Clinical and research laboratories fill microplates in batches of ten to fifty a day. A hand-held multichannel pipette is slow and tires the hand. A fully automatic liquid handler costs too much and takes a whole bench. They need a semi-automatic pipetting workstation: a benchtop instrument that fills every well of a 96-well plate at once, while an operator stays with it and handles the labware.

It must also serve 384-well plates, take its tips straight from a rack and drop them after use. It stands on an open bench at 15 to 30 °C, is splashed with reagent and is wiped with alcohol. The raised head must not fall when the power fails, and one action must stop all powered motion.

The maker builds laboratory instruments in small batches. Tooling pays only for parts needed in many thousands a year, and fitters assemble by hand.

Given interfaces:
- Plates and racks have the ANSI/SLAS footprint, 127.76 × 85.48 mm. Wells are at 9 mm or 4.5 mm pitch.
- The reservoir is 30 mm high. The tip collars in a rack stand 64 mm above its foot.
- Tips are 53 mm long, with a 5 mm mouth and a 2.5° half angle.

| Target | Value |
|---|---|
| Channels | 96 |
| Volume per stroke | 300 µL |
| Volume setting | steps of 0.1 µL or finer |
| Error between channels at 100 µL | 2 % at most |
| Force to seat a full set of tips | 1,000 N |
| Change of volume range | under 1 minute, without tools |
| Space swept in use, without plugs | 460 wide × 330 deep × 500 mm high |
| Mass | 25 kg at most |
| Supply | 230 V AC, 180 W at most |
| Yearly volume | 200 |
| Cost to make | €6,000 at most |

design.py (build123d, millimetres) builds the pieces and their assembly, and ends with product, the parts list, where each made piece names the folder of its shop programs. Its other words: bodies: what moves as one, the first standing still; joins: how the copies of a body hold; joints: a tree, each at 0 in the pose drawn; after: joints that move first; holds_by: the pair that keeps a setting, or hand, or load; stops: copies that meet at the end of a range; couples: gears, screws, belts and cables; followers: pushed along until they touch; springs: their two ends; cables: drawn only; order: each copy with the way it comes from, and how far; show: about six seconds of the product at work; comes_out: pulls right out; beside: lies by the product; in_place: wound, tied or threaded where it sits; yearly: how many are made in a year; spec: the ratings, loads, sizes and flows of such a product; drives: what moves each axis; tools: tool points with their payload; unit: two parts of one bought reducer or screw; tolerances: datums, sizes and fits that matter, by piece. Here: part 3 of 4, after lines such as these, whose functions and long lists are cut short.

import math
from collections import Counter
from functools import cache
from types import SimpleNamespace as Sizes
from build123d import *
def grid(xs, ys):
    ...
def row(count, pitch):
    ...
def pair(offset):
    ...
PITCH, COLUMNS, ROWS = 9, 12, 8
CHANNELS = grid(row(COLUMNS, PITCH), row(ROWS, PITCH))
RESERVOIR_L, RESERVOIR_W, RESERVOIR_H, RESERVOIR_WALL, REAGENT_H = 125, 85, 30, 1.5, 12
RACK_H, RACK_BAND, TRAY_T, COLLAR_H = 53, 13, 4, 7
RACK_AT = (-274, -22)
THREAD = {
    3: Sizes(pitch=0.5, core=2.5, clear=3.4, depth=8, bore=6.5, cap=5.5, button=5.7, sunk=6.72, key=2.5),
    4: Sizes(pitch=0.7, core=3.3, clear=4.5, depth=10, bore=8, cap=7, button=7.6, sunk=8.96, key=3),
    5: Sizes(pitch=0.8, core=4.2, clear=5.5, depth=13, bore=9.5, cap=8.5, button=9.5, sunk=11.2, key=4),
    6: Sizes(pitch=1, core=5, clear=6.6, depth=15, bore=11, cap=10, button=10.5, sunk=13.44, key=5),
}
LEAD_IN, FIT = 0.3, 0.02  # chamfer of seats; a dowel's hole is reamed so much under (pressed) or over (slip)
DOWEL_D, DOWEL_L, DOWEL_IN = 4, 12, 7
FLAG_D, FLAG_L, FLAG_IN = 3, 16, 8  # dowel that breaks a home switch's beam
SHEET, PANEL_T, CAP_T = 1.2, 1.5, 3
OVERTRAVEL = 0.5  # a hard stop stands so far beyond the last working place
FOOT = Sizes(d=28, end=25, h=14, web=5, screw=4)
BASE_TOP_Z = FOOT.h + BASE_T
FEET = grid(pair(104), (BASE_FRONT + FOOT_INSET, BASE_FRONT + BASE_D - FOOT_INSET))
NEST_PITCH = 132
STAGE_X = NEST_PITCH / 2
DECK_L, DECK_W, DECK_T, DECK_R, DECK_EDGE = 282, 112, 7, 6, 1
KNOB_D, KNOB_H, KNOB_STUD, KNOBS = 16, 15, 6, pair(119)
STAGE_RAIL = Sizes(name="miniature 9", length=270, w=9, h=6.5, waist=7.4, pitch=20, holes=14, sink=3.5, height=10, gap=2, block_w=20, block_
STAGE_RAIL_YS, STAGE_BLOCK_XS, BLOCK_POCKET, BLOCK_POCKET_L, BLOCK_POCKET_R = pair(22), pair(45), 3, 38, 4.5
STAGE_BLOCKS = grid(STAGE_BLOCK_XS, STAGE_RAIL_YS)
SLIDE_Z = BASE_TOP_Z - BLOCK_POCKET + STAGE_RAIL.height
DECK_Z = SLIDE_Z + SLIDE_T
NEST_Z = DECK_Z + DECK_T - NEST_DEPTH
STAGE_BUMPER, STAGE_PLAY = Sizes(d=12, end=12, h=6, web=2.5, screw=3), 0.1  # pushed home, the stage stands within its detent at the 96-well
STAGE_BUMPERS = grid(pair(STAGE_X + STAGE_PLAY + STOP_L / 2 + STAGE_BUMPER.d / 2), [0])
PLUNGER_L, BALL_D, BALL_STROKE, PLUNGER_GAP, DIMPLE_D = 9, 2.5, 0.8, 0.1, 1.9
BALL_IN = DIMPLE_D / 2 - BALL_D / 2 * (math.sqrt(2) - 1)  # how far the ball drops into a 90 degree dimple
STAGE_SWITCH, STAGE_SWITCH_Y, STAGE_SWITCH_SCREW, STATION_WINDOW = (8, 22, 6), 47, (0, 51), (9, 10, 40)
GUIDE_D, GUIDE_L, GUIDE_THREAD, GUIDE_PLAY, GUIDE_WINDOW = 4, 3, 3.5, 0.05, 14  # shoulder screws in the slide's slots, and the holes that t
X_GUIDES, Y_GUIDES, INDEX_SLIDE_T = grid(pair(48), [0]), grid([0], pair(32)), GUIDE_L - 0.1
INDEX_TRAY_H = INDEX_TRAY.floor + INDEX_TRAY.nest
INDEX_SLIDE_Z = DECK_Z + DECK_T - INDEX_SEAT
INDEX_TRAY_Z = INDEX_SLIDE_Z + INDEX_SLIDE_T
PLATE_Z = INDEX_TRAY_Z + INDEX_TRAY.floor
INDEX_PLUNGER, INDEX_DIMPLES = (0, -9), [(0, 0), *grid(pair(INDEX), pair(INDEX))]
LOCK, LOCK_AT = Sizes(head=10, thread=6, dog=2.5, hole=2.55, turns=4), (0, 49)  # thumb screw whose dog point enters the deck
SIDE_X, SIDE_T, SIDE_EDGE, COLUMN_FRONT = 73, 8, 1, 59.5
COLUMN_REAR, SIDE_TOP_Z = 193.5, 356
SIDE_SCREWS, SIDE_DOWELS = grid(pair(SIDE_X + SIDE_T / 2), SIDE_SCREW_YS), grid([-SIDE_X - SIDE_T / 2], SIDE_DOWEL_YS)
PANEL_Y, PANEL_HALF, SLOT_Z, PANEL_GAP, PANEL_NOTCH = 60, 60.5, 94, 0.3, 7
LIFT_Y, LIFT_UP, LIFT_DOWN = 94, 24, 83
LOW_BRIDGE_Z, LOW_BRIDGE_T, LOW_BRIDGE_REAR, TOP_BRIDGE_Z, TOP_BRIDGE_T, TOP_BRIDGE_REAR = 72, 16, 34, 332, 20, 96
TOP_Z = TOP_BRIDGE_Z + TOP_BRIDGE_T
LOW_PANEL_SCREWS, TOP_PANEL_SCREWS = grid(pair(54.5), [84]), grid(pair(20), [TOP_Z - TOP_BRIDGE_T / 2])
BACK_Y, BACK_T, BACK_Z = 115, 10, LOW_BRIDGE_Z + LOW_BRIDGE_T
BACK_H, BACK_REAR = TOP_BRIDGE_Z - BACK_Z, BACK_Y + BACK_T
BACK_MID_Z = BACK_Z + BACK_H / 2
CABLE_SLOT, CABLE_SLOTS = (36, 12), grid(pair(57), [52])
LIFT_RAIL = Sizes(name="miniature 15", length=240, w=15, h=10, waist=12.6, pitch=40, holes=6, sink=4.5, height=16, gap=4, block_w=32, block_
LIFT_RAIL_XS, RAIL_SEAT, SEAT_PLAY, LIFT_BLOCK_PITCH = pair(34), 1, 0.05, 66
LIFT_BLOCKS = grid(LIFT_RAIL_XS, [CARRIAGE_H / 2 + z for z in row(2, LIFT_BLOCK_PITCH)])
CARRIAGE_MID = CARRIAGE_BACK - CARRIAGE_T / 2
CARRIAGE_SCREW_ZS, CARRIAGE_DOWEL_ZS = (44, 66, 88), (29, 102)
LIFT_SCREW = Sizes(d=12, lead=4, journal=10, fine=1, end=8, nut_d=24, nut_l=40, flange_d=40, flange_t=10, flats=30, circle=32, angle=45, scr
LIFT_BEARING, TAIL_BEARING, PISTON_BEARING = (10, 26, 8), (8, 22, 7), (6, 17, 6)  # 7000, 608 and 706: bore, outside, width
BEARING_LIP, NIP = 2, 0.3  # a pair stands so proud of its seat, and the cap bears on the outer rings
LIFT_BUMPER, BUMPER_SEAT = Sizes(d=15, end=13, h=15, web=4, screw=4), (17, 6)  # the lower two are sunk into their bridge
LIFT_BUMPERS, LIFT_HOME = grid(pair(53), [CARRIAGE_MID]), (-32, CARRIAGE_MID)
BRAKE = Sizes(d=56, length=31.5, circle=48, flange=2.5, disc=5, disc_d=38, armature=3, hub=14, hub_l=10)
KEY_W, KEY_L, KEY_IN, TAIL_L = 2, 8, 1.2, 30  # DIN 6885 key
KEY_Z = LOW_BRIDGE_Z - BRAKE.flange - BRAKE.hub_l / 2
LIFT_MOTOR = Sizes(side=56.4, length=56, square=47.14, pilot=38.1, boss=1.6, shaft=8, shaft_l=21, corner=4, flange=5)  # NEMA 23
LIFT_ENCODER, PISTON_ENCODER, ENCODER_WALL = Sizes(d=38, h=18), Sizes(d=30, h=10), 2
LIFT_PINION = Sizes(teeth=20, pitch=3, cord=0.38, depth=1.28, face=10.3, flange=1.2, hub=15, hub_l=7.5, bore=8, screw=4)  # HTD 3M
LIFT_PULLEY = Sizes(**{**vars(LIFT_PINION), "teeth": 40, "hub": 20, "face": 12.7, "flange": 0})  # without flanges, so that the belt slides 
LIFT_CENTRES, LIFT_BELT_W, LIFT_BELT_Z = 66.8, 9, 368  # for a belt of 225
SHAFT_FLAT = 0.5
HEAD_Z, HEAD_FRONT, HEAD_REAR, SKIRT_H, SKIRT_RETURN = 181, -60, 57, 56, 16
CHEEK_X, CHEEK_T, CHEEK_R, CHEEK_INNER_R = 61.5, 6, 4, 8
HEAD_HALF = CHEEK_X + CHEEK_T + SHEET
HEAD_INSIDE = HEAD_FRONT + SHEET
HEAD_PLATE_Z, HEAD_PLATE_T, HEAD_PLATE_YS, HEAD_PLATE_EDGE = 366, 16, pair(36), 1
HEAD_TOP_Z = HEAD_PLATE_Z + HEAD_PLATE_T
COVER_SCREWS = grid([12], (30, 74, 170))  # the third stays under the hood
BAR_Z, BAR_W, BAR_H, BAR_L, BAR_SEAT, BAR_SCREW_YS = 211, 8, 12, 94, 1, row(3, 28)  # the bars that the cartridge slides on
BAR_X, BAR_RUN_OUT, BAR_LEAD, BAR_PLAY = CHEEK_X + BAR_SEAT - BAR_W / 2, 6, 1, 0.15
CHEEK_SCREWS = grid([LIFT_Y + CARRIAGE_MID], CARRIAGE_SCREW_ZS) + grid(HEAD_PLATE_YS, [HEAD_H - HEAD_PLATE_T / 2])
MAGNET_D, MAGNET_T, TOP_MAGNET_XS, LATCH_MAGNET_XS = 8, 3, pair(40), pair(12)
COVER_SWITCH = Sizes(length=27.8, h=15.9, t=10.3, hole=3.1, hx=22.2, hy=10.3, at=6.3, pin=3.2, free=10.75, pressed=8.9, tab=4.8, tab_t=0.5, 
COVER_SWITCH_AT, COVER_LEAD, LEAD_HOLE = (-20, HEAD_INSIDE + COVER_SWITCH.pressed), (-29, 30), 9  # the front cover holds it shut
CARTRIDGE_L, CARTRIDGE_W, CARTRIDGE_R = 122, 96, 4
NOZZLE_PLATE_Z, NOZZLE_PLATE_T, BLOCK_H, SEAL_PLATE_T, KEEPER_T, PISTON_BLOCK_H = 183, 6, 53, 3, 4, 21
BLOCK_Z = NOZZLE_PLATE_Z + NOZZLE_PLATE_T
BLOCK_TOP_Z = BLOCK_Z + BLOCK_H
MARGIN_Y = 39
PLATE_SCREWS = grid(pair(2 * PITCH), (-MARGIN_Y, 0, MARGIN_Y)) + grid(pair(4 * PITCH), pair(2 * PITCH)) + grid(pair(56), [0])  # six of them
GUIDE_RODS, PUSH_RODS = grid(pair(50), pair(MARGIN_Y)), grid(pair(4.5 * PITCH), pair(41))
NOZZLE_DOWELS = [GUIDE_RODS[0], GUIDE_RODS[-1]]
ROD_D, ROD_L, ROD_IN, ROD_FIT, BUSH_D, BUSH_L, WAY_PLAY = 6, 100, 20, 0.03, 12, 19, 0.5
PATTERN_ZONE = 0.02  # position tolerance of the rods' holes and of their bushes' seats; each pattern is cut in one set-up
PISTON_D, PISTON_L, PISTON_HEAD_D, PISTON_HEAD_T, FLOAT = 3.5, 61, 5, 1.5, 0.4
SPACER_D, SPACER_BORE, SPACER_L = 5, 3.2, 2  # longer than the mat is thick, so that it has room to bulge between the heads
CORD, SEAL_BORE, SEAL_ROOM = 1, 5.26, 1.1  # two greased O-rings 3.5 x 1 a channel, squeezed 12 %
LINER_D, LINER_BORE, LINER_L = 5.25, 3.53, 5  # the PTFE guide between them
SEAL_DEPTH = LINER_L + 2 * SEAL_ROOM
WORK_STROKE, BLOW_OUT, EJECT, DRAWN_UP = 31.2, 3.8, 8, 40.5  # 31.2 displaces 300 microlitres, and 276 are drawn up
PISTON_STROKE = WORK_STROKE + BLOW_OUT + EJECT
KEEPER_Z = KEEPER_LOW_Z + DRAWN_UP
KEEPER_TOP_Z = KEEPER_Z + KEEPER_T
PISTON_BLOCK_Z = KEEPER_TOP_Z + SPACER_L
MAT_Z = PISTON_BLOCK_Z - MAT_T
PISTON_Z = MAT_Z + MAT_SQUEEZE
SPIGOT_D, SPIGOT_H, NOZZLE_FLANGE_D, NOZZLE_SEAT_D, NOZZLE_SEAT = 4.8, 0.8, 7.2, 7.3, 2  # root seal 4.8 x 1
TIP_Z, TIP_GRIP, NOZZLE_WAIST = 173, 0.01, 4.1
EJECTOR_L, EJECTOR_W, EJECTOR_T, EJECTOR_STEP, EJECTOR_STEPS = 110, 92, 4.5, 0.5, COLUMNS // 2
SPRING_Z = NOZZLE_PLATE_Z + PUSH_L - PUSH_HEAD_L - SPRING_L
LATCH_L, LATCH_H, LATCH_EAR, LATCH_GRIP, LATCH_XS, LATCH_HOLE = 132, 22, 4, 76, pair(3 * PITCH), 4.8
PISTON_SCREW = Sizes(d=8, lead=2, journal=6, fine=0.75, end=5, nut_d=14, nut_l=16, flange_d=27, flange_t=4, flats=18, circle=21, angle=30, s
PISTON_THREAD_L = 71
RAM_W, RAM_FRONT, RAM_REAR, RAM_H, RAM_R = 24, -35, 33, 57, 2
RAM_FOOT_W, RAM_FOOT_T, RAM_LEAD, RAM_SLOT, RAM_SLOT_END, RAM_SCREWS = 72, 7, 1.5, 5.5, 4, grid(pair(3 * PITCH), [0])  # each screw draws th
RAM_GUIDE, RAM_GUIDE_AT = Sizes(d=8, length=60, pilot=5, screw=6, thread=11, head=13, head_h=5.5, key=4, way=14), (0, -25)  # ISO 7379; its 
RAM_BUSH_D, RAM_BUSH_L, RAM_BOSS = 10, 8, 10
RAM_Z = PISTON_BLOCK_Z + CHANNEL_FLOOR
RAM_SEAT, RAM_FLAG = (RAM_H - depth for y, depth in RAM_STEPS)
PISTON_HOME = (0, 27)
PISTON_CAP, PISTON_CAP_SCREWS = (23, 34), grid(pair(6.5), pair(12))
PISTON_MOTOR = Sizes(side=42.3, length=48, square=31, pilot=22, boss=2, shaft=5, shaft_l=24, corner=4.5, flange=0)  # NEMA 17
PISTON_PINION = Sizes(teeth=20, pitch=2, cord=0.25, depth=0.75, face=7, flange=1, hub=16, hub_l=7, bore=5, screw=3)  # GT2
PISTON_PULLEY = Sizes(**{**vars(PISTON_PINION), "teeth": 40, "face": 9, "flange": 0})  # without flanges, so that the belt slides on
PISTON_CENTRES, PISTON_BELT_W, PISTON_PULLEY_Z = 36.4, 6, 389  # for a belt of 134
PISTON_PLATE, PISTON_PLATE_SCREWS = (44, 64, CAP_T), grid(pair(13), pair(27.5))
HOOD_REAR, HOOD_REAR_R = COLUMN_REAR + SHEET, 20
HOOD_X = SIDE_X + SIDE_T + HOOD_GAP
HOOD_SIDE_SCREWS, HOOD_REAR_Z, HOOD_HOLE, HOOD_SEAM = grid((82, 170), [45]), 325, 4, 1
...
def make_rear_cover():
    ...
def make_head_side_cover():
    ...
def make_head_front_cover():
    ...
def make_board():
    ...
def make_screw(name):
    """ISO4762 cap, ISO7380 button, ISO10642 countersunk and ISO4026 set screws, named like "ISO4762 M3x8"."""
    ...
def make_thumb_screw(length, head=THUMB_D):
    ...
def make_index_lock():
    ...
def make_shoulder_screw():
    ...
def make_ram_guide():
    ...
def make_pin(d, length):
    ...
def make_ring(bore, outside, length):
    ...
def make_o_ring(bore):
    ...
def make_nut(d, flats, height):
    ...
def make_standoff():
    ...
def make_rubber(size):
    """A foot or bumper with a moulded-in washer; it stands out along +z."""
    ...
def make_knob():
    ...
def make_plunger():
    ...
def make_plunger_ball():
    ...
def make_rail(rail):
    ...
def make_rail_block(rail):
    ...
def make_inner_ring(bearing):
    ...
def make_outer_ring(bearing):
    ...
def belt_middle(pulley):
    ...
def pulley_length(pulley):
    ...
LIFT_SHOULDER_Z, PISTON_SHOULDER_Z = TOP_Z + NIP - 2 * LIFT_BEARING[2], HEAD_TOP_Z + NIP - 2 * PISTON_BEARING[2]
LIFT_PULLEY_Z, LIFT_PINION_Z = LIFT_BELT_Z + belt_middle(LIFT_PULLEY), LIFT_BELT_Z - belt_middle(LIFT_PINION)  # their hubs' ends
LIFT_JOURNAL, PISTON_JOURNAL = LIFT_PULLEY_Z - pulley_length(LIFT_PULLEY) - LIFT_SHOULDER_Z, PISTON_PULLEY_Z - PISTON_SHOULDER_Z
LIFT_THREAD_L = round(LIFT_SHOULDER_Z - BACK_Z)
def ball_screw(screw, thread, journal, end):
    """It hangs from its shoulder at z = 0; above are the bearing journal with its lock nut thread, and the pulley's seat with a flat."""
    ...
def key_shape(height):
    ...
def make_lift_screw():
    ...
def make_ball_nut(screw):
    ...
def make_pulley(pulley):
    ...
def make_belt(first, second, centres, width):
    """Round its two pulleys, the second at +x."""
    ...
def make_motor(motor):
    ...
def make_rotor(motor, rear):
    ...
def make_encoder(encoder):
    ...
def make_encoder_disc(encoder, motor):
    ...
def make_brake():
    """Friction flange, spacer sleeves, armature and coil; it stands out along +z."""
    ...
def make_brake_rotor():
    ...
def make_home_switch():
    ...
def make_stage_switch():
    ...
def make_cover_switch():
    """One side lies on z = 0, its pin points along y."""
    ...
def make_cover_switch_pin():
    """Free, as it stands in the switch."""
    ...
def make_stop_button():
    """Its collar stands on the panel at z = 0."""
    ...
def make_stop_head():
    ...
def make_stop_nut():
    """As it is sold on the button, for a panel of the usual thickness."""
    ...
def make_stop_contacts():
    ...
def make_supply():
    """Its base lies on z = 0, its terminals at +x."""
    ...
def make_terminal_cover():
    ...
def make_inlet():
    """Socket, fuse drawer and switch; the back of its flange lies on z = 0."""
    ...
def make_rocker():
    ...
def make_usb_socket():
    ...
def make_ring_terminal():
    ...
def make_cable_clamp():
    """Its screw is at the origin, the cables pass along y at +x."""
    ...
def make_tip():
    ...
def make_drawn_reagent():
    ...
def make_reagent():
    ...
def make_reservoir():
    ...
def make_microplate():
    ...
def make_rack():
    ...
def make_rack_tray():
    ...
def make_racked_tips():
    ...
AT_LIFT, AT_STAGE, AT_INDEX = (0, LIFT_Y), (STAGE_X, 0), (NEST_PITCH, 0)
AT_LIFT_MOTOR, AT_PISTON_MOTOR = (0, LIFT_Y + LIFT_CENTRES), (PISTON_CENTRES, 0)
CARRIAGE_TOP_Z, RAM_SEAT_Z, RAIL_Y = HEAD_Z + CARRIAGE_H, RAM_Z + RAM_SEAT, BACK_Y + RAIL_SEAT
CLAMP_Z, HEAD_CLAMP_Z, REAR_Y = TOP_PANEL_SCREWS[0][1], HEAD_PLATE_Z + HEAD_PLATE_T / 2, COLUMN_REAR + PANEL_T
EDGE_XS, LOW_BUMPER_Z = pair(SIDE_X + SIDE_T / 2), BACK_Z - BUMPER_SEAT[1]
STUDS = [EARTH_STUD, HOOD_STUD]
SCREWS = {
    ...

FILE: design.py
    "Rear screw": ("ISO7380 M3x8", on(REAR, REAR_Y, grid(EDGE_XS, REAR_SCREW_ZS))),
    "USB screw": ("ISO7380 M3x6", on(REAR, REAR_Y, grid(row(2, USB.screws), [0]), USB_AT)),
    "Hood screw": ("ISO7380 M3x8", sides(HOOD_X + SHEET, HOOD_SIDE_SCREWS) + on(REAR, HOOD_REAR, grid(EDGE_XS, [HOOD_REAR_Z]))),
    "Cheek screw": ("ISO10642 M5x16", sides(CHEEK_X + CHEEK_T, CHEEK_SCREWS, (0, HEAD_Z))),
    "Bar screw": ("ISO10642 M4x12", sides(CHEEK_X + CHEEK_T, grid(BAR_SCREW_YS, [BAR_Z]))),
    "Cover screw": ("ISO7380 M3x5", sides(HEAD_HALF, COVER_SCREWS, (0, HEAD_Z))),
    "Piston cap screw": ("ISO4762 M3x10", on(UP, HEAD_TOP_Z + NIP + CAP_T, PISTON_CAP_SCREWS)),
    "Piston motor screw": ("ISO4762 M3x6", on(UP, HEAD_TOP_Z + CAP_T, motor_screws(PISTON_MOTOR), AT_PISTON_MOTOR)),
    "Piston plate screw": ("ISO4762 M3x10", on(UP, HEAD_TOP_Z + CAP_T, PISTON_PLATE_SCREWS, AT_PISTON_MOTOR)),
    "Piston set screw": ("ISO4026 M3x5", [facing(RIGHT, (x + PISTON_PULLEY.bore / 2 - SHAFT_FLAT + 5, 0, PISTON_PULLEY_Z + PISTON_PULLEY.hub_l / 2)) for x in (0, PISTON_CENTRES)]),
    "Piston nut screw": ("ISO4762 M3x10", on(UP, RAM_SEAT_Z + PISTON_SCREW.flange_t, nut_screws(PISTON_SCREW))),
    "Nozzle plate screw": ("ISO10642 M3x12", on(DOWN, NOZZLE_PLATE_Z, PLATE_SCREWS)),
    "Seal plate screw": ("ISO10642 M3x10", on(UP, BLOCK_TOP_Z + SEAL_PLATE_T, PLATE_SCREWS)),
    "Keeper screw": ("ISO10642 M3x12", on(DOWN, KEEPER_Z, PLATE_SCREWS)),
    "Ejector screw": ("ISO10642 M3x10", on(DOWN, NOZZLE_PLATE_Z - EJECTOR_T - EJECTOR_STEP, PUSH_RODS)),
    "Latch plate screw": ("ISO4762 M4x12", on(FRONT, -CARTRIDGE_W / 2 - LATCH_EAR, grid(LATCH_XS, [BAR_Z]))),
}
WET_SCREWS = ("Stop screw", "Stage block screw", "Stage rail screw", "Stage bumper screw", "Deck screw", "Nozzle plate screw", "Ejector screw", "Earth screw", "Earth stud")  # these are stainless


def screws(name):
    standard, places = SCREWS[name]
    return [place * make_screw(standard) for place in places]


def put(piece, places):
    return [place * piece for place in places]


BALL_DROP = BALL_IN - BALL_STROKE
RACK_TOP_Z = RACK_H + TRAY_T
INDEX_BALL_AT, LOCK_XY = ((AT_INDEX[0] + x, y) for x, y in (INDEX_PLUNGER, LOCK_AT))
COVER_PIN_AT = (COVER_SWITCH_AT[0] + COVER_SWITCH.at, HEAD_INSIDE, HEAD_PLATE_Z - COVER_SWITCH.t / 2)
TAG_WAYS = (DOWN, UP, DOWN, UP)  # where the barrel of each earth terminal points

if __name__ == "__main__":
    plunger, ball, dowel, flag = make_plunger(), make_plunger_ball(), make_pin(DOWEL_D, DOWEL_L), make_pin(FLAG_D, FLAG_L)
    switch, clamp, side_cover = make_home_switch(), make_cable_clamp(), make_head_side_cover()
    lift_bearings = [Pos(*AT_LIFT, LIFT_SHOULDER_Z + k * LIFT_BEARING[2]) for k in range(2)]
    piston_bearings = [Pos(0, 0, PISTON_SHOULDER_Z + k * PISTON_BEARING[2]) for k in range(2)]
    tail_bearing, lift_motor, piston_motor = Pos(*AT_LIFT, LIFT_SHOULDER_Z - LIFT_THREAD_L - TAIL_BEARING[2]), Pos(*AT_LIFT_MOTOR, TOP_Z), Pos(*AT_PISTON_MOTOR, HEAD_TOP_Z)
    inlet, supply = facing(REAR, (INLET_AT[0], REAR_Y, INLET_AT[1]), LEFT), facing(REAR, (0, SUPPLY_Y, SUPPLY_Z), DOWN)
    stop_button = facing(RIGHT, (HOOD_X + SHEET, *STOP_BUTTON_AT))
    earth_tags = ([facing(LEFT, (SIDE_X - WASHER_T, *at), (0, -way[2], 0)) for at, way in zip(EARTH_SCREWS, TAG_WAYS)]
                  + [facing(FRONT, (x, COLUMN_REAR, z), across) for (x, z), across in zip(STUDS, (RIGHT, LEFT))])
    assembly = Compound(children=[
        Pos(0, 0, BASE_TOP_Z) * make_base(),  # Base-1
        *put(make_rubber(FOOT), on(DOWN, FOOT.h, FEET)),  # Foot
        *screws("Foot screw"),  # Foot screw
        Pos(0, 0, BASE_TOP_Z) * make_stop_block(),  # Stop block-1
        Pos(0, STAGE_SWITCH_Y, BASE_TOP_Z) * make_stage_switch(),  # Stage switch-1
        *screws("Stop screw"),  # Stop screw
        *put(make_ring(4.3, 8, WASHER_T), on(LEFT, SIDE_X, EARTH_SCREWS) + on(FRONT, COLUMN_REAR - TAG_T, STUDS)),  # Earth washer
        *put(make_ring_terminal(), earth_tags),  # Earth terminal
        *screws("Earth screw"),  # Earth screw
        *put(plunger, [Pos(0, 0, SLIDE_Z - PLUNGER_GAP), Pos(*INDEX_BALL_AT, INDEX_TRAY_Z - PLUNGER_GAP)]),  # Plunger
        *put(ball, [Pos(0, 0, SLIDE_Z + BALL_DROP), Pos(*INDEX_BALL_AT, INDEX_TRAY_Z + BALL_DROP)]),  # Plunger ball
        *put(make_rail_block(STAGE_RAIL), on(DOWN, SLIDE_Z, STAGE_BLOCKS)),  # Stage block
        *screws("Stage block screw"),  # Stage block screw
        *put(make_rail(STAGE_RAIL), on(DOWN, SLIDE_Z, grid([STAGE_X], STAGE_RAIL_YS))),  # Stage rail
        *screws("Stage rail screw"),  # Stage rail screw
        Pos(STAGE_X, 0, SLIDE_Z) * make_slide_plate(),  # Slide plate-1
        *put(make_rubber(STAGE_BUMPER), on(DOWN, SLIDE_Z, STAGE_BUMPERS, AT_STAGE)),  # Stage bumper
        *screws("Stage bumper screw"),  # Stage bumper screw
        Pos(STAGE_X, 0, DECK_Z) * make_deck(),  # Deck-1
        *screws("Deck screw"),  # Deck screw
        Pos(*AT_INDEX, INDEX_SLIDE_Z) * make_index_slide(),  # Index slide-1
        Pos(*AT_INDEX, INDEX_TRAY_Z) * make_index_tray(),  # Index tray-1
        *put(make_shoulder_screw(), on(UP, INDEX_SLIDE_Z + GUIDE_L, X_GUIDES, AT_INDEX) + on(DOWN, INDEX_TRAY_Z - GUIDE_L, Y_GUIDES, AT_INDEX)),  # Shoulder screw
        Pos(*LOCK_XY, INDEX_TRAY_Z + INDEX_TRAY_H) * make_index_lock(),  # Index lock-1
        *put(make_knob(), on(FRONT, -DECK_W / 2, grid(KNOBS, [DECK_Z + DECK_T / 2]), AT_STAGE)),  # Knob
        Pos(0, 0, NEST_Z) * make_reservoir(),  # Reservoir-1
        Pos(0, 0, NEST_Z + RESERVOIR_WALL) * make_reagent(),  # Reagent-1
        Pos(*AT_INDEX, PLATE_Z) * make_microplate(),  # Microplate-1
        Pos(*RACK_AT) * make_rack(),  # Tip rack-1
        Pos(*RACK_AT, RACK_H) * make_rack_tray(),  # Rack tray-1
        Pos(*RACK_AT, RACK_TOP_Z) * make_racked_tips(),  # Racked tips-1
        Pos(-SIDE_X, 0, BASE_TOP_Z) * make_left_side(),  # Left side-1
        Pos(SIDE_X, 0, BASE_TOP_Z) * make_right_side(),  # Right side-1
        *put(dowel, on(DOWN, BASE_TOP_Z + DOWEL_IN, SIDE_DOWELS)),  # Column dowel
        *screws("Column screw"),  # Column screw
        *screws("Frame screw"),  # Frame screw
        Pos(0, BACK_Y, BACK_MID_Z) * make_back_plate(),  # Back plate-1
        Pos(*AT_LIFT, LOW_BRIDGE_Z) * make_low_bridge(),  # Low bridge-1
        Pos(*AT_LIFT, TOP_BRIDGE_Z) * make_top_bridge(),  # Top bridge-1
        *screws("Bridge screw"),  # Bridge screw
        *put(make_rail(LIFT_RAIL), [facing(FRONT, (x, RAIL_Y, BACK_MID_Z), UP) for x in LIFT_RAIL_XS]),  # Lift rail
        *screws("Lift rail screw"),  # Lift rail screw
        *put(make_rail_block(LIFT_RAIL), [facing(FRONT, (x, RAIL_Y, HEAD_Z + z), UP) for x, z in LIFT_BLOCKS]),  # Lift block
        Pos(*AT_LIFT, HEAD_Z) * make_carriage(),  # Carriage-1
        *screws("Lift block screw"),  # Lift block screw

        Pos(*AT_LIFT, LIFT_SHOULDER_Z) * make_lift_screw(),  # Lift screw-1
        Pos(*AT_LIFT, CARRIAGE_TOP_Z) * make_ball_nut(LIFT_SCREW),  # Lift nut-1
        *screws("Lift nut screw"),  # Lift nut screw
        *put(make_inner_ring(LIFT_BEARING), lift_bearings),  # Lift bearing inner
        *put(make_outer_ring(LIFT_BEARING), lift_bearings),  # Lift bearing outer
        Pos(*AT_LIFT, TOP_Z + NIP) * make_nut(LIFT_SCREW.journal, 16, 5),  # Lift lock nut-1
        Pos(*AT_LIFT, TOP_Z + NIP) * make_lift_cap(),  # Lift cap-1
        *screws("Lift cap screw"),  # Lift cap screw
        tail_bearing * make_inner_ring(TAIL_BEARING),  # Tail bearing inner-1
        tail_bearing * make_outer_ring(TAIL_BEARING),  # Tail bearing outer-1
        Pos(TAIL_BEARING[0] / 2 - KEY_IN, LIFT_Y, KEY_Z) * key_shape(KEY_W),  # Brake key-1
        facing(DOWN, (*AT_LIFT, LOW_BRIDGE_Z)) * make_brake(),  # Brake-1
        facing(DOWN, (*AT_LIFT, LOW_BRIDGE_Z - BRAKE.flange - 0.05)) * make_brake_rotor(),  # Brake rotor-1
        *screws("Brake screw"),  # Brake screw
        *put(make_rubber(LIFT_BUMPER), on(UP, LOW_BUMPER_Z, LIFT_BUMPERS, AT_LIFT) + on(DOWN, TOP_BRIDGE_Z, LIFT_BUMPERS, AT_LIFT)),  # Lift bumper
        *screws("Lift bumper screw"),  # Lift bumper screw
        lift_motor * make_motor(LIFT_MOTOR),  # Lift motor-1
        lift_motor * make_rotor(LIFT_MOTOR, LIFT_ENCODER.h - 2 * ENCODER_WALL),  # Lift rotor-1
        Pos(*AT_LIFT_MOTOR, TOP_Z - LIFT_MOTOR.length) * make_encoder(LIFT_ENCODER),  # Lift encoder-1
        Pos(*AT_LIFT_MOTOR, TOP_Z - LIFT_MOTOR.length - LIFT_ENCODER.h / 2) * make_encoder_disc(LIFT_ENCODER, LIFT_MOTOR),  # Encoder disc-1
        lift_motor * make_lift_motor_plate(),  # Lift motor plate-1
        *screws("Lift motor screw"),  # Lift motor screw
        *screws("Lift plate screw"),  # Lift plate screw
        facing(DOWN, (*AT_LIFT, LIFT_PULLEY_Z)) * make_pulley(LIFT_PULLEY),  # Lift pulley-1
        Pos(*AT_LIFT_MOTOR, LIFT_PINION_Z) * make_pulley(LIFT_PINION),  # Lift pinion-1
        *screws("Lift set screw"),  # Lift set screw
        facing(UP, (*AT_LIFT, LIFT_BELT_Z), REAR) * make_belt(LIFT_PULLEY, LIFT_PINION, LIFT_CENTRES, LIFT_BELT_W),  # Lift belt-1
        *put(switch, [facing(DOWN, (LIFT_HOME[0], LIFT_Y + LIFT_HOME[1], TOP_BRIDGE_Z), REAR), facing(DOWN, (*PISTON_HOME, HEAD_PLATE_Z))]),  # Home switch
        *screws("Switch screw"),  # Switch screw
        *put(flag, [Pos(LIFT_HOME[0], LIFT_Y + LIFT_HOME[1], CARRIAGE_TOP_Z - FLAG_IN), Pos(*PISTON_HOME, RAM_Z + RAM_FLAG - FLAG_IN)]),  # Flag pin
        Pos(-CHEEK_X, 0, HEAD_Z) * make_left_cheek(),  # Left cheek-1
        Pos(CHEEK_X, 0, HEAD_Z) * make_right_cheek(),  # Right cheek-1
        *put(dowel, sides(CHEEK_X - DOWEL_IN, grid([LIFT_Y + CARRIAGE_MID], CARRIAGE_DOWEL_ZS), (0, HEAD_Z))),  # Cheek dowel
        *screws("Cheek screw"),  # Cheek screw
        *put(make_head_bar(), [Pos(x, 0, BAR_Z) for x in pair(BAR_X)]),  # Head bar
        *screws("Bar screw"),  # Bar screw
        Pos(0, 0, HEAD_PLATE_Z) * make_head_plate(),  # Head plate-1
        Pos(0, 0, PISTON_SHOULDER_Z) * ball_screw(PISTON_SCREW, PISTON_THREAD_L, PISTON_JOURNAL, pulley_length(PISTON_PULLEY)),  # Piston screw-1
        Pos(0, 0, RAM_SEAT_Z) * make_ball_nut(PISTON_SCREW),  # Piston nut-1
        *screws("Piston nut screw"),  # Piston nut screw
        *put(make_inner_ring(PISTON_BEARING), piston_bearings),  # Piston bearing inner
        *put(make_outer_ring(PISTON_BEARING), piston_bearings),  # Piston bearing outer
        Pos(0, 0, HEAD_TOP_Z + NIP) * make_nut(PISTON_SCREW.journal, 10, 3),  # Piston lock nut-1
        Pos(0, 0, HEAD_TOP_Z + NIP) * make_piston_cap(),  # Piston cap-1
        *screws("Piston cap screw"),  # Piston cap screw
        piston_motor * make_motor(PISTON_MOTOR),  # Piston motor-1
        piston_motor * make_rotor(PISTON_MOTOR, PISTON_ENCODER.h - 2 * ENCODER_WALL),  # Piston rotor-1
        Pos(*AT_PISTON_MOTOR, HEAD_TOP_Z - PISTON_MOTOR.length) * make_encoder(PISTON_ENCODER),  # Piston encoder-1
        Pos(*AT_PISTON_MOTOR, HEAD_TOP_Z - PISTON_MOTOR.length - PISTON_ENCODER.h / 2) * make_encoder_disc(PISTON_ENCODER, PISTON_MOTOR),  # Piston encoder disc-1
        piston_motor * make_piston_motor_plate(),  # Piston motor plate-1
        *screws("Piston motor screw"),  # Piston motor screw
        *screws("Piston plate screw"),  # Piston plate screw
        Pos(0, 0, PISTON_PULLEY_Z) * make_pulley(PISTON_PULLEY),  # Piston pulley-1
        Pos(*AT_PISTON_MOTOR, PISTON_PULLEY_Z) * make_pulley(PISTON_PINION),  # Piston pinion-1
        *screws("Piston set screw"),  # Piston set screw
        Pos(0, 0, PISTON_PULLEY_Z + belt_middle(PISTON_PULLEY)) * make_belt(PISTON_PULLEY, PISTON_PINION, PISTON_CENTRES, PISTON_BELT_W),  # Piston belt-1
        Pos(0, 0, RAM_Z) * make_ram(),  # Ram-1
        Pos(*RAM_GUIDE_AT, RAM_Z + RAM_H - RAM_BUSH_L) * make_ring(RAM_GUIDE.d + FIT, RAM_BUSH_D, RAM_BUSH_L),  # Ram bush-1
        facing(DOWN, (*RAM_GUIDE_AT, HEAD_PLATE_Z + RAM_GUIDE.pilot - RAM_GUIDE.length)) * make_ram_guide(),  # Ram guide-1
        *put(make_thumb_screw(16), on(UP, RAM_Z + RAM_FOOT_T, RAM_SCREWS)),  # Ram thumb screw
        Pos(0, 0, BLOCK_Z) * make_cylinder_block(),  # Cylinder block-1
        Pos(0, 0, NOZZLE_PLATE_Z) * make_nozzle_plate(),  # Nozzle plate-1
        *put(dowel, on(DOWN, BLOCK_Z + DOWEL_IN, NOZZLE_DOWELS)),  # Nozzle dowel
        *screws("Nozzle plate screw"),  # Nozzle plate screw
        *put(make_nozzle(), on(UP, BLOCK_Z, CHANNELS)),  # Nozzle
        *put(make_o_ring(SPIGOT_D), on(UP, BLOCK_Z - SPIGOT_H / 2, CHANNELS)),  # Root seal
        *put(make_o_ring(PISTON_D), [place for z in row(2, LINER_L + CORD) for place in on(UP, BLOCK_TOP_Z - SEAL_DEPTH / 2 + z, CHANNELS)]),  # Piston seal
        *put(make_piston_guide(), on(UP, BLOCK_TOP_Z - SEAL_DEPTH + SEAL_ROOM, CHANNELS)),  # Piston guide
        Pos(0, 0, BLOCK_TOP_Z) * make_seal_plate(),  # Seal plate-1
        *screws("Seal plate screw"),  # Seal plate screw
        *put(make_pin(ROD_D, ROD_L), on(UP, BLOCK_TOP_Z - ROD_IN, GUIDE_RODS)),  # Guide rod
        *put(make_piston(), on(UP, PISTON_Z, CHANNELS)),  # Piston
        Pos(0, 0, KEEPER_Z) * make_keeper(),  # Keeper-1
        Pos(0, 0, MAT_Z) * make_piston_mat(),  # Piston mat-1
        *put(make_ring(SPACER_BORE, SPACER_D, SPACER_L), on(UP, KEEPER_TOP_Z, PLATE_SCREWS)),  # Keeper spacer
        Pos(0, 0, PISTON_BLOCK_Z) * make_piston_block(),  # Piston block-1
        *screws("Keeper screw"),  # Keeper screw
        *put(make_ring(ROD_D + FIT, BUSH_D, BUSH_L), on(UP, PISTON_BLOCK_Z, GUIDE_RODS)),  # Ball bush
        Pos(0, 0, NOZZLE_PLATE_Z) * make_ejector_plate(),  # Ejector plate-1
        *put(make_push_rod(), on(UP, NOZZLE_PLATE_Z, PUSH_RODS)),  # Push rod
        *put(make_ejector_spring(), on(UP, SPRING_Z, PUSH_RODS)),  # Ejector spring
        *screws("Ejector screw"),  # Ejector screw
        facing(FRONT, (0, -CARTRIDGE_W / 2, BAR_Z)) * make_latch_plate(),  # Latch plate-1
        *screws("Latch plate screw"),  # Latch plate screw
        *put(make_thumb_screw(12), on(FRONT, -CARTRIDGE_W / 2 - LATCH_EAR, grid(pair(BAR_X), [BAR_Z]))),  # Latch thumb screw
        *put(make_tip(), on(UP, TIP_Z, CHANNELS)),  # Tip
        Pos(0, 0, TIP_Z) * make_drawn_reagent(),  # Drawn reagent-1
        *put(make_pin(MAGNET_D, MAGNET_T), on(REAR, HEAD_INSIDE, grid(TOP_MAGNET_XS, [HEAD_CLAMP_Z]) + grid(LATCH_MAGNET_XS, [BAR_Z]))),  # Magnet
        Pos(0, HEAD_FRONT, HEAD_Z) * make_head_front_cover(),  # Head front cover-1
        facing(DOWN, (*COVER_SWITCH_AT, HEAD_PLATE_Z)) * make_cover_switch(),  # Cover switch-1
        facing(DOWN, (COVER_SWITCH_AT[0], HEAD_INSIDE + COVER_SWITCH.free, HEAD_PLATE_Z)) * make_cover_switch_pin(),  # Cover switch pin-1
        *screws("Cover switch screw"),  # Cover switch screw
        *put(side_cover, [Pos(x, 0, HEAD_Z) for x in (-HEAD_HALF, HEAD_HALF - SHEET)]),  # Head side cover
        *screws("Cover screw"),  # Cover screw
        Pos(0, PANEL_Y, BASE_TOP_Z) * make_column_panel(),  # Column panel-1
        *put(make_ring(3.2, 6, PANEL_WASHER_T), on(FRONT, PANEL_Y, TOP_PANEL_SCREWS)),  # Panel washer
        *screws("Panel screw"),  # Panel screw
        *put(clamp, [facing(FRONT, (FIXED_CLAMP_X, PANEL_Y, CLAMP_Z), LEFT), facing(REAR, (MOVING_CLAMP_X, CARTRIDGE_W / 2, HEAD_CLAMP_Z))]),  # Cable clamp
        *screws("Clamp screw"),  # Clamp screw
        Pos(0, BACK_REAR, SUPPLY_Z) * make_supply_plate(),  # Supply plate-1
        supply * make_supply(),  # Power supply-1
        supply * make_terminal_cover(),  # Terminal cover-1
        *screws("Supply screw"),  # Supply screw
        *put(make_standoff(), on(REAR, SUPPLY_Y, BOARD_SCREWS, (0, BOARD_Z))),  # Standoff
        facing(REAR, (0, BOARD_Y, BOARD_Z), LEFT) * make_board(),  # Controller board-1
        *screws("Board screw"),  # Board screw
        Pos(0, COLUMN_REAR, BASE_TOP_Z) * make_rear_cover(),  # Rear cover-1
        *screws("Rear screw"),  # Rear screw
        *screws("Earth stud"),  # Earth stud
        *put(make_nut(4, 7, 3.2), on(FRONT, COLUMN_REAR - WASHER_T - TAG_T, STUDS)),  # Earth nut
        inlet * make_inlet(),  # Mains inlet-1
        inlet * make_rocker(),  # Mains rocker-1
        facing(REAR, (USB_AT[0], COLUMN_REAR, USB_AT[1])) * make_usb_socket(),  # USB socket-1
        *screws("USB screw"),  # USB screw
        Pos(0, 0, BASE_TOP_Z) * make_hood_wrap(),  # Hood wrap-1
        Pos(-HOOD_X - SHEET, 0, BASE_TOP_Z) * make_hood_side(),  # Hood side-1
        Pos(HOOD_X, 0, BASE_TOP_Z) * make_right_hood_side(),  # Right hood side-1
        stop_button * make_stop_button(),  # Stop button-1
        stop_button * make_stop_head(),  # Stop head-1
        facing(RIGHT, (HOOD_X + STOP_BUTTON.panel, *STOP_BUTTON_AT)) * make_stop_nut(),  # Stop nut-1
        stop_button * make_stop_contacts(),  # Stop contacts-1
        *screws("Hood screw"),  # Hood screw
    ])


# ================================================================ The product
def each(name, first, last=None):
    """Names of copies: 1 to first, or first to last."""
    return [f"{name}-{k}" for k in (range(first, last + 1) if last else range(1, first + 1))]


def all_of(*names):
    return [copy for name in names for copy in each(name, len(SCREWS[name][1]))]


def made(name, material, finish):
    return {name: {"folder": name.lower().replace(" ", "_"), "material": material, "finish": finish}}


def bought(what, material, finish, grams, **more):
    return {"bought": what, "material": material, "finish": finish, "grams": grams, **more}


def thread(d, start, end, male=False, pitch=None):
    return {"male": male, "d": d, "pitch": pitch or THREAD[d].pitch, "from": list(start), "to": list(end)}


def rail_unit(name, rail, steel, rail_grams, block_grams):
    what = f"profile rail {rail.name} with two carriages, {rail.length} long, {steel}"
    holes = [thread(3, (x, y, rail.height), (x, y, rail.height - rail.deep)) for x, y in grid(row(2, rail.bx), row(2, rail.by))]
    return {f"{name} rail": bought(what, steel, "ground steel", rail_grams), f"{name} block": bought(what, steel, "ground steel", block_grams, threads=holes)}


def screw_unit(name, screw, length, bearing, journal, screw_grams, nut_grams):
    what = f"ball screw and nut {screw.d} x {screw.lead}, thread {length} long, ends machined to order"
    threads = [thread(screw.d, (0, 0, -length), (0, 0, 0), True, screw.lead), thread(screw.journal, (0, 0, 2 * bearing[2] - 1), (0, 0, journal), True, screw.fine)]
    inside = [thread(screw.d, (0, 0, screw.flange_t - screw.nut_l), (0, 0, screw.flange_t), pitch=screw.lead)]
    return {f"{name} screw": bought(what, "bearing steel", "bright steel", screw_grams, threads=threads), f"{name} nut": bought(what, "bearing steel", "grey steel", nut_grams, threads=inside)}


def bearing_unit(name, what, grams):
    return {f"{name} bearing {ring}": bought(what, "bearing steel", "ground steel", round(share * grams, 1)) for ring, share in (("inner", 0.3), ("outer", 0.7))}


def pulley_unit(what, pulley, grams):
    z = pulley.hub_l / 2
    return bought(what, "aluminium 6061", "aluminium", grams, threads=[thread(pulley.screw, (pulley.bore / 2, 0, z), (pulley.hub / 2, 0, z))])


def close_seats(points, z):
    return [{"at": [x, y, z], "size": "H7", "position": PATTERN_ZONE, "ra": 0.8} for x, y in points]


def drawing(face_z, seats):
    """The datums are the face at this height and the two seats that lie furthest apart."""
    return {"general": "ISO 2768-mK", "datums": [[0, MARGIN_Y + PITCH / 2, face_z], seats[0]["at"], seats[-1]["at"]], "features": seats}


def step(copies, way, travel):
    return {"put": [copies] if isinstance(copies, str) else copies, "from": list(way), "travel": travel}


def group(name, steps, way, travel):
    return [{"group": name, "steps": steps}, step("@" + name, way, travel)]


def both_sides(copies, travel):
    """The first half comes from the left, the second from the right."""
    return [step(copies[:len(copies) // 2], LEFT, travel), step(copies[len(copies) // 2:], RIGHT, travel)]


def cable(d, finish, *points):
    return {"d": d, "finish": finish, "through": [[body, list(at), list(way)] for body, at, way in points]}


def plug(name, offset=0):
    """Where a lead leaves its keyed plug on the board's edge."""
    x, way = (TOP_PLUGS[name], UP) if name in TOP_PLUGS else (LOW_PLUGS[name], DOWN)
    return "frame", (offset - x, PLUG_Y, BOARD_Z + way[2] * (BOARD_W / 2 - PLUG_IN[name in POWER_PLUGS])), way


def past_edge(name):
    return "frame", (-TOP_PLUGS[name], PLUG_Y, BOARD_Z + BOARD_W / 2 + 3), UP


def terminal(k):
    return "frame", (-TERMINAL_YS[k], TERMINAL_Y, SUPPLY_Z - SUPPLY.length / 2 + 6), UP


def inlet_tab(x, z, way=FRONT):
    return "frame", (INLET_AT[0] + x, REAR_Y - INLET.behind - INLET.tab, INLET_AT[1] + z), way


def inlet_link(side):
    """From a pin of the socket, the live one through the fuse, to its pole of the switch."""
    pin, pole = inlet_tab(7 * side, INLET.socket - 2), inlet_tab(4 * side, INLET.switch - 3.5, REAR)
    return pin, ("frame", (INLET_AT[0] + 7 * side, pin[1][1] - 13, (pin[1][2] + pole[1][2]) / 2), UP), pole


def earth_tag(k, leaving):
    """The end of a terminal's barrel, for a wire that leaves it or enters it."""
    (y, z), way = EARTH_SCREWS[k], TAG_WAYS[k][2]
    return "frame", (SIDE_X - WASHER_T - 2.2, y, z + 11 * way), (0, 0, way if leaving else -way)


def through_bridge(offset, side=0):
    x, y = CABLE_SLOTS[side]
    return [("frame", (x, LIFT_Y + y + offset, z), UP) for z in (TOP_BRIDGE_Z - 4, TOP_Z + 4)]


def arch(body, a, b):
    """The crown of a half circle from a over to b."""
    span = math.dist(a[:2], b[:2])
    return body, ((a[0] + b[0]) / 2, (a[1] + b[1]) / 2, max(a[2], b[2]) + span / 2), ((b[0] - a[0]) / span, (b[1] - a[1]) / span, 0)


def to_head(name, offset, end, *via):
    """From the board over the top bridge, down through the fixed clamp, round the hanging loop, up through the head's clamp and over into the head plate."""
    across = CLAMP_WAYS[name][0]
    fixed, moving = (FIXED_CLAMP_X - across, PANEL_Y - CLAMP.mid), (MOVING_CLAMP_X + across, CARTRIDGE_W / 2 + CLAMP.mid)
    rise, over = through_bridge(offset), HEAD_TOP_Z + 2
    bottom = ((fixed[0] + moving[0]) / 2, (fixed[1] + moving[1]) / 2, LOOP_Z - (moving[0] - fixed[0]) / 2)
    return [plug(name), past_edge(name), *via, *rise, arch("frame", rise[1][1], (*fixed, TOP_Z + 4)), ("frame", (*fixed, TOP_Z + 4), DOWN), ("frame", (*fixed, CLAMP_Z - CLAMP.w), DOWN),
            ("head", (*fixed, LOOP_Z), DOWN), ("head", bottom, RIGHT), ("head", (*moving, LOOP_Z), UP), ("head", (*moving, over), UP),
            arch("head", (*moving, over), (*end, over)), ("head", (*end, over), DOWN), ("head", (*end, HEAD_PLATE_Z), DOWN)]


N, HOOD_SIDES = len(CHANNELS), ["Hood side-1", "Right hood side-1"]
AL, STEEL, STAINLESS, ACETAL = "aluminium 6061-T6", "steel DC01", "stainless steel 304", "acetal (POM)"
SILVER, WHITE, DARK = "#d4d2d2 anodised aluminium", "#dddada paint", "#55555a anodised aluminium"
LIFT_DRIVE = "closed-loop stepper motor NEMA 23, 56 x 56, 1.2 N m, 2.8 A, with 1000-line encoder"
PISTON_DRIVE = "closed-loop stepper motor NEMA 17, 42 x 48, 0.55 N m, 2 A, with 1000-line encoder"
BRAKE_UNIT = "spring-applied brake 1 N m, 24 V 9 W, bore 8, 56 x 31.5, with friction flange"
INLET_UNIT = "IEC appliance inlet with switch and fuse, C14, 10 A, snap-in, 1.5 mm"
SUPPLY_UNIT = "enclosed power supply 24 V 150 W, 6.5 A, 159 x 97 x 30"
PLUNGER_UNIT, RACK_UNIT = "ball plunger M4 x 9, slot, stainless, 4 to 9 N", "rack of 96 pipette tips, 300 microlitres"
STOP_UNIT, COVER_UNIT = "emergency stop button 16 mm, 30 mm head, twist release, 2 NC", "snap-action microswitch V3, plunger, 5 A 250 V, tabs 4.8"
LIFT_HOME_AT, LIFT_LEAD_Z, PISTON_LEAD_Z = (LIFT_HOME[0], LIFT_Y + LIFT_HOME[1]), TOP_Z - LIFT_MOTOR.length + 7, HEAD_TOP_Z - PISTON_MOTOR.length + 5
BALL_OUT = BALL_IN + PLUNGER_GAP
PISTON_UP = PISTON_STROKE - DRAWN_UP
STAGE_RANGE, EJECTOR_RANGE = [-NEST_PITCH - STAGE_PLAY, STAGE_PLAY], [-EJECT - OVERTRAVEL, 0]
UNLOCKED = {"index lock": 360 * LOCK.turns}
COVER_FORK = ("head", (COVER_LEAD[0], -15, COVER_PIN_AT[2]), FRONT)  # where the cover switch's lead splits into its cores
STOP_TAB_X = HOOD_X + SHEET - STOP_BUTTON.deep - STOP_BUTTON.tab[2]
STOP_FORK = ("frame", (STOP_TAB_X - 12, STOP_BUTTON_AT[0], STOP_BUTTON_AT[1] - 18), UP)
OPEN_TAB = (COVER_SWITCH_AT[0] + COVER_SWITCH.length / 2 + COVER_SWITCH.tab_l, COVER_SWITCH_AT[1] - COVER_SWITCH.ways[1], COVER_PIN_AT[2])

product = {
    "name": "Semi-automatic 96-channel pipetting workstation",
    "yearly": 200,
    "pieces": {
        **{k: v for name in ("Base", "Stop block", "Deck", "Index tray", "Back plate", "Low bridge", "Top bridge", "Carriage", "Left cheek", "Right cheek", "Head bar", "Head plate", "Ram", "Cylinder block",
                             "Nozzle plate", "Seal plate", "Keeper", "Piston block", "Ejector plate", "Latch plate") for k, v in made(name, AL, SILVER).items()},
        **made("Left side", AL, DARK), **made("Right side", AL, DARK),
        **{k: v for name in ("Slide plate", "Lift cap", "Piston cap", "Lift motor plate", "Piston motor plate", "Ejector spring") for k, v in made(name, STAINLESS, "stainless steel").items()},
        **made("Nozzle", "stainless steel 303", "stainless steel"), **made("Push rod", "stainless steel 303", "stainless steel"), **made("Piston", "stainless steel 316", "stainless steel"),
        **{k: v for name in ("Hood wrap", "Hood side", "Right hood side", "Column panel", "Rear cover", "Head front cover", "Head side cover") for k, v in made(name, STEEL, WHITE).items()},
        **made("Supply plate", "aluminium 5052-H32", "aluminium"),
        **made("Index slide", ACETAL, "white plastic"), **made("Piston guide", "PTFE", "white plastic"), **made("Piston mat", "silicone", "grey rubber"),
        "Controller board": {"folder": "controller_board", "material": "FR4", "finish": "green plastic"},
        **{name: {"bought": standard, "finish": "blackened steel"} for name, (standard, places) in SCREWS.items() if name not in WET_SCREWS},
        **{name: {"bought": SCREWS[name][0], "material": STAINLESS, "finish": "stainless steel"} for name in WET_SCREWS},
        **{name: {"bought": f"ISO2338 {DOWEL_D}x{DOWEL_L}"} for name in ("Column dowel", "Cheek dowel", "Nozzle dowel")},
        "Flag pin": {"bought": f"ISO2338 {FLAG_D}x{FLAG_L}"},
        "Magnet": {"bought": f"MAGNET {MAGNET_D}x{MAGNET_T}"},
        "Earth nut": {"bought": "ISO4032 M4"},
        "Lift lock nut": {"bought": "ISO4035 M10x1"},
        "Piston lock nut": {"bought": "ISO4035 M6x0.75"},
        "Piston seal": {"bought": f"ORING {PISTON_D}x{CORD}", "material": "rubber FKM"},
        "Root seal": {"bought": f"ORING {SPIGOT_D}x{CORD}", "material": "rubber FKM"},
        "Foot": bought("tapered rubber foot 28 x 14 with steel washer, screw hole M4", "rubber", "black rubber", 9),
        "Stage bumper": bought("rubber bumper 12 x 6 with steel washer, screw hole M3", "rubber", "black rubber", 1),
        "Lift bumper": bought("rubber bumper 15 x 15 with steel washer, screw hole M4", "rubber", "black rubber", 3),
        "Knob": bought("ball knob 16 mm with stud M4 x 6, black", "bakelite", "black plastic", 4, threads=[thread(4, (0, 0, 0), (0, 0, -KNOB_STUD), True)]),
        "Shoulder screw": bought("socket shoulder screw, shoulder 4 x 3, thread M3", STAINLESS, "stainless steel", 1.4, threads=[thread(3, (0, 0, -GUIDE_L), (0, 0, -GUIDE_L - GUIDE_THREAD), True)]),
        "Ram guide": bought("shoulder screw 8 x 60, M6, ISO 7379, 12.9", "alloy steel", "ground steel", 31,
                            threads=[thread(RAM_GUIDE.screw, (0, 0, -RAM_GUIDE.length), (0, 0, -RAM_GUIDE.length - RAM_GUIDE.thread), True)]),
        "Ram bush": bought("wrapped composite bush 8 x 10 x 8", "mild steel strip with sintered bronze and PTFE lining", "tin-plated steel", 1.7),
        "Keeper spacer": bought("round spacer M3 x 2, bore 3.2, outside 5", STAINLESS, "stainless steel", 0.18),
        "Index lock": bought("flat knurled thumb screw M4 x 8.5 with dog point, head 10 x 5", STAINLESS, "stainless steel", 3.4, threads=[thread(4, (0, 0, 0), (0, 0, -LOCK.thread), True)]),
        "Latch thumb screw": bought("flat knurled thumb screw M4 x 12, head 16 x 5", STAINLESS, "stainless steel", 8, threads=[thread(4, (0, 0, 0), (0, 0, -12), True)]),
        "Ram thumb screw": bought("flat knurled thumb screw M4 x 16, head 16 x 5", STAINLESS, "stainless steel", 9, threads=[thread(4, (0, 0, 0), (0, 0, -16), True)]),
        "Plunger": bought(PLUNGER_UNIT, "stainless steel 303", "stainless steel", 0.7, threads=[thread(4, (0, 0, -PLUNGER_L), (0, 0, 0), True)]),
        "Plunger ball": bought(PLUNGER_UNIT, "hardened stainless steel 420", "stainless steel", 0.06),
        **rail_unit("Stage", STAGE_RAIL, "hardened stainless steel 420", 103, 16), **rail_unit("Lift", LIFT_RAIL, "bearing steel", 254, 59),
        **screw_unit("Lift", LIFT_SCREW, LIFT_THREAD_L, LIFT_BEARING, LIFT_JOURNAL, 240, 137),
        **screw_unit("Piston", PISTON_SCREW, PISTON_THREAD_L, PISTON_BEARING, PISTON_JOURNAL, 33, 19),
        **bearing_unit("Lift", "angular contact ball bearing 7000, 10 x 26 x 8", 19), **bearing_unit("Piston", "angular contact ball bearing 706, 6 x 17 x 6", 6),
        **bearing_unit("Tail", "BEARING 608", 12),
        "Guide rod": bought("hardened ground linear shaft 6 h6 x 100", "hardened steel", "ground steel", 22),
        "Ball bush": bought("linear ball bush 6 x 12 x 19, standard, 206 N", "bearing steel", "ground steel", 8),
        "Brake key": bought("parallel key DIN 6885 A 2 x 2 x 8", "steel C45", "bright steel", 0.25),
        "Brake": bought(BRAKE_UNIT, "mild steel S235", "zinc steel", 345),
        "Brake rotor": bought(BRAKE_UNIT, "steel hub, aluminium disc with linings", "black linings", 25),
        "Lift motor": bought(LIFT_DRIVE, "laminated steel", "black paint", 670),
        "Lift rotor": bought(LIFT_DRIVE, "stainless steel 303", "ground steel", 34),
        "Lift encoder": bought(LIFT_DRIVE, "pa6", "black plastic", 25),
        "Encoder disc": bought(LIFT_DRIVE, "stainless steel 304", "stainless steel", 3),
        "Piston motor": bought(PISTON_DRIVE, "laminated steel", "black paint", 360, threads=[thread(3, (x, y, 0), (x, y, -4.5)) for x, y in motor_screws(PISTON_MOTOR)]),
        "Piston rotor": bought(PISTON_DRIVE, "stainless steel 303", "ground steel", 12),
        "Piston encoder": bought(PISTON_DRIVE, "pa6", "black plastic", 10),
        "Piston encoder disc": bought(PISTON_DRIVE, "stainless steel 304", "stainless steel", 2),
        "Lift pulley": pulley_unit("timing pulley HTD 3M, 40 teeth, 9 mm belt, without flanges, bored 8 to order", LIFT_PULLEY, 40),
        "Lift pinion": pulley_unit("timing pulley HTD 3M, 20 teeth, 9 mm belt, bored 8 to order", LIFT_PINION, 10),
        "Piston pulley": pulley_unit("timing pulley GT2, 40 teeth, 6 mm belt, without flanges, bored 5 to order", PISTON_PULLEY, 14),
        "Piston pinion": pulley_unit("timing pulley GT2, 20 teeth, 6 mm belt, bore 5", PISTON_PINION, 6),
        "Lift belt": bought("timing belt round-tooth 3 mm, 9 wide, endless, 225 long, 75 teeth", "rubber", "black rubber", 4.4, flexible=True),
        "Piston belt": bought("timing belt round-tooth 2 mm, 6 wide, endless, 134 long, 67 teeth", "rubber", "black rubber", 1, flexible=True),
        "Home switch": bought("slotted optical switch, 5 mm slot, NPN, 5 to 24 V 15 mA, with lead", "pbt", "black plastic", 3),
        "Stage switch": bought("flat inductive proximity switch 8 x 22 x 6, NPN, normally closed, 24 V 15 mA, with lead", "pbt", "black plastic", 3),
        "Cover switch": bought(COVER_UNIT, "pbt", "black plastic", 6.1),
        "Cover switch pin": bought(COVER_UNIT, "pbt", "red plastic", 0.1),
        "Stop button": bought(STOP_UNIT, "pa6", "black plastic", 5, threads=[thread(STOP_BUTTON.d, (0, 0, -STOP_BUTTON.thread), (0, 0, -0.5), True, 1)]),
        "Stop head": bought(STOP_UNIT, "pa6", "red plastic", 6),

        "Stop nut": bought(STOP_UNIT, "pa6", "grey plastic", 1.5, threads=[thread(STOP_BUTTON.d, (0, 0, -STOP_BUTTON.panel - STOP_BUTTON.nut_h), (0, 0, -STOP_BUTTON.panel), pitch=1)]),
        "Stop contacts": bought(STOP_UNIT, "pa6", "grey plastic", 5),
        "Power supply": bought(SUPPLY_UNIT, "aluminium", "aluminium", 480, threads=[thread(3, (z, x, 0), (z, x, SUPPLY.deep)) for x, z in SUPPLY_SCREWS]),
        "Terminal cover": bought(SUPPLY_UNIT, "pc", "clear", 2),
        "Mains inlet": bought(INLET_UNIT, "pa6", "black plastic", 27),
        "Mains rocker": bought(INLET_UNIT, "pc", "red plastic", 1.5),
        "USB socket": bought("USB-B panel socket with lead", "pvc", "black plastic", 12, threads=[thread(3, (x, 0, 0), (x, 0, -6)) for x in row(2, USB.screws)]),
        "Earth terminal": bought("crimp ring terminal M4 for 1 mm2 earth wire", "copper", "tin", 0.7),
        "Earth washer": bought("serrated lock washer M4, DIN 6798 A, 4.3 x 8 x 0.5", STAINLESS, "stainless steel", 0.1),
        "Panel washer": bought("serrated lock washer M3, DIN 6798 A, 3.2 x 6 x 0.4", STAINLESS, "stainless steel", 0.05),
        "Standoff": bought(f"hexagon standoff M3 x {STANDOFF_L}, male and female", "brass", "nickel", 8, threads=[thread(3, (0, 0, 0), (0, 0, -6), True), thread(3, (0, 0, STANDOFF_L), (0, 0, STANDOFF_L - 8))]),
        "Cable clamp": bought("four-way cable clamp for 5 and 3 mm, screw hole M3", "pa6", "black plastic", 2),
        "Tip": bought("pipette tip 300 microlitres", "PP", "clear", 0.33),
        "Drawn reagent": bought("dyed aqueous reagent, 96 x 276 microlitres", "water", "#2396ab plastic", 26.5, prop=True),
        "Reagent": bought("dyed aqueous reagent, 120 ml", "water", "#2396ab plastic", 120, prop=True),
        "Reservoir": bought("reagent reservoir 125 x 85 x 30, SLAS footprint", "PP", "clear", 35, prop=True),
        "Microplate": bought("96-well microplate, ANSI/SLAS", "PS", "#d0cdcd plastic", 48, prop=True),
        "Tip rack": bought(RACK_UNIT, "PP", "#d8d5d5 plastic", 70, prop=True),
        "Rack tray": bought(RACK_UNIT, "PP", "#4fae8c plastic", 18, prop=True),
        "Racked tips": bought(RACK_UNIT, "PP", "clear", 32, prop=True),
    },
    "bodies": {
        "frame": ["Base-1"],
        "stage": ["Slide plate-1", "Deck-1", "Reservoir-1", "Reagent-1", "Plunger-2", *each("Stage rail", 2), *each("Stage bumper", 2), *each("Knob", 2), *each("Shoulder screw", 2),
                  *all_of("Stage rail screw", "Stage bumper screw", "Deck screw")],
        "index slide": ["Index slide-1"],
        "index tray": ["Index tray-1", "Microplate-1", *each("Shoulder screw", 3, 4)],
        "index lock": ["Index lock-1"],
        "stage ball": ["Plunger ball-1"],
        "index ball": ["Plunger ball-2"],
        "rocker": ["Mains rocker-1"],
        "stop head": ["Stop head-1"],
        "cover pin": ["Cover switch pin-1"],
        "lift screw": ["Lift screw-1", "Lift lock nut-1", "Lift pulley-1", "Lift set screw-1", "Tail bearing inner-1", "Brake key-1", "Brake rotor-1", *each("Lift bearing inner", 2)],
        "lift rotor": ["Lift rotor-1", "Encoder disc-1", "Lift pinion-1", "Lift set screw-2"],
        "head": ["Carriage-1", "Lift nut-1", "Flag pin-1", "Left cheek-1", "Right cheek-1", "Head plate-1", "Piston cap-1", "Piston motor-1", "Piston motor plate-1", "Piston belt-1", "Home switch-2",
                 "Piston encoder-1", "Ram guide-1", "Cover switch-1", "Drawn reagent-1", "Cylinder block-1", "Nozzle plate-1", "Seal plate-1", "Latch plate-1", "Head front cover-1",
                 "Cable clamp-2", "Clamp screw-2", *each("Switch screw", 3, 4), *each("Lift block", 4),
                 *each("Cheek dowel", 4), *each("Head bar", 2), *each("Piston bearing outer", 2), *each("Nozzle dowel", 2), *each("Guide rod", 4), *each("Latch thumb screw", 2), *each("Magnet", 4),
                 *each("Head side cover", 2), *each("Ejector spring", 4), *each("Nozzle", N), *each("Root seal", N), *each("Piston seal", 2 * N), *each("Piston guide", N), *each("Tip", N),
                 *all_of("Lift block screw", "Lift nut screw", "Cheek screw", "Bar screw", "Cover screw", "Piston cap screw", "Piston motor screw", "Piston plate screw", "Nozzle plate screw",
                         "Seal plate screw", "Latch plate screw", "Cover switch screw")],
        "piston screw": ["Piston screw-1", "Piston lock nut-1", "Piston pulley-1", "Piston set screw-1", *each("Piston bearing inner", 2)],
        "piston rotor": ["Piston rotor-1", "Piston encoder disc-1", "Piston pinion-1", "Piston set screw-2"],
        "pistons": ["Piston block-1", "Keeper-1", "Piston mat-1", "Ram-1", "Ram bush-1", "Piston nut-1", "Flag pin-2", *each("Ram thumb screw", 2), *each("Ball bush", 4), *each("Piston", N),
                    *each("Keeper spacer", len(PLATE_SCREWS)), *all_of("Keeper screw", "Piston nut screw")],
        "ejector": ["Ejector plate-1", *each("Push rod", 4), *all_of("Ejector screw")],
    },
    # Lock nuts, bearing cap screws, set screws, plungers, shoulder screws and the ram's guide are set with medium thread locker.
    "joins": [
        *[[pin, host, "press"] for name, count, host in (("Column dowel", 2, "Left side-1"), ("Cheek dowel", 4, "Carriage-1"), ("Nozzle dowel", 2, "Cylinder block-1"),
                                                         ("Guide rod", 4, "Cylinder block-1")) for pin in each(name, count)],
        ["Flag pin-1", "Carriage-1", "press"], ["Flag pin-2", "Ram-1", "press"], ["Ram bush-1", "Ram-1", "press"],
        ["Tail bearing inner-1", "Lift screw-1", "press"],  # the journal is ground k5 and drawn at its nominal size
        *[[tip, nozzle, "press"] for tip, nozzle in zip(each("Tip", N), each("Nozzle", N))],
        *[[magnet, host, "glue"] for magnet, host in zip(each("Magnet", 4), ["Head plate-1"] * 2 + ["Latch plate-1"] * 2)],
        *[["Head front cover-1", magnet, "magnet"] for magnet in each("Magnet", 4)],
        *[[side, "Hood wrap-1", "weld"] for side in HOOD_SIDES],  # TIG corner seams, sanded flush before the powder coat
        ["Mains inlet-1", "Rear cover-1", "snap"],
        ["Reservoir-1", "Deck-1", "rests"], ["Microplate-1", "Index tray-1", "rests"], ["Reagent-1", "Reservoir-1", "rests"],
        *[["Drawn reagent-1", tip, "rests"] for tip in each("Tip", N)],
    ],
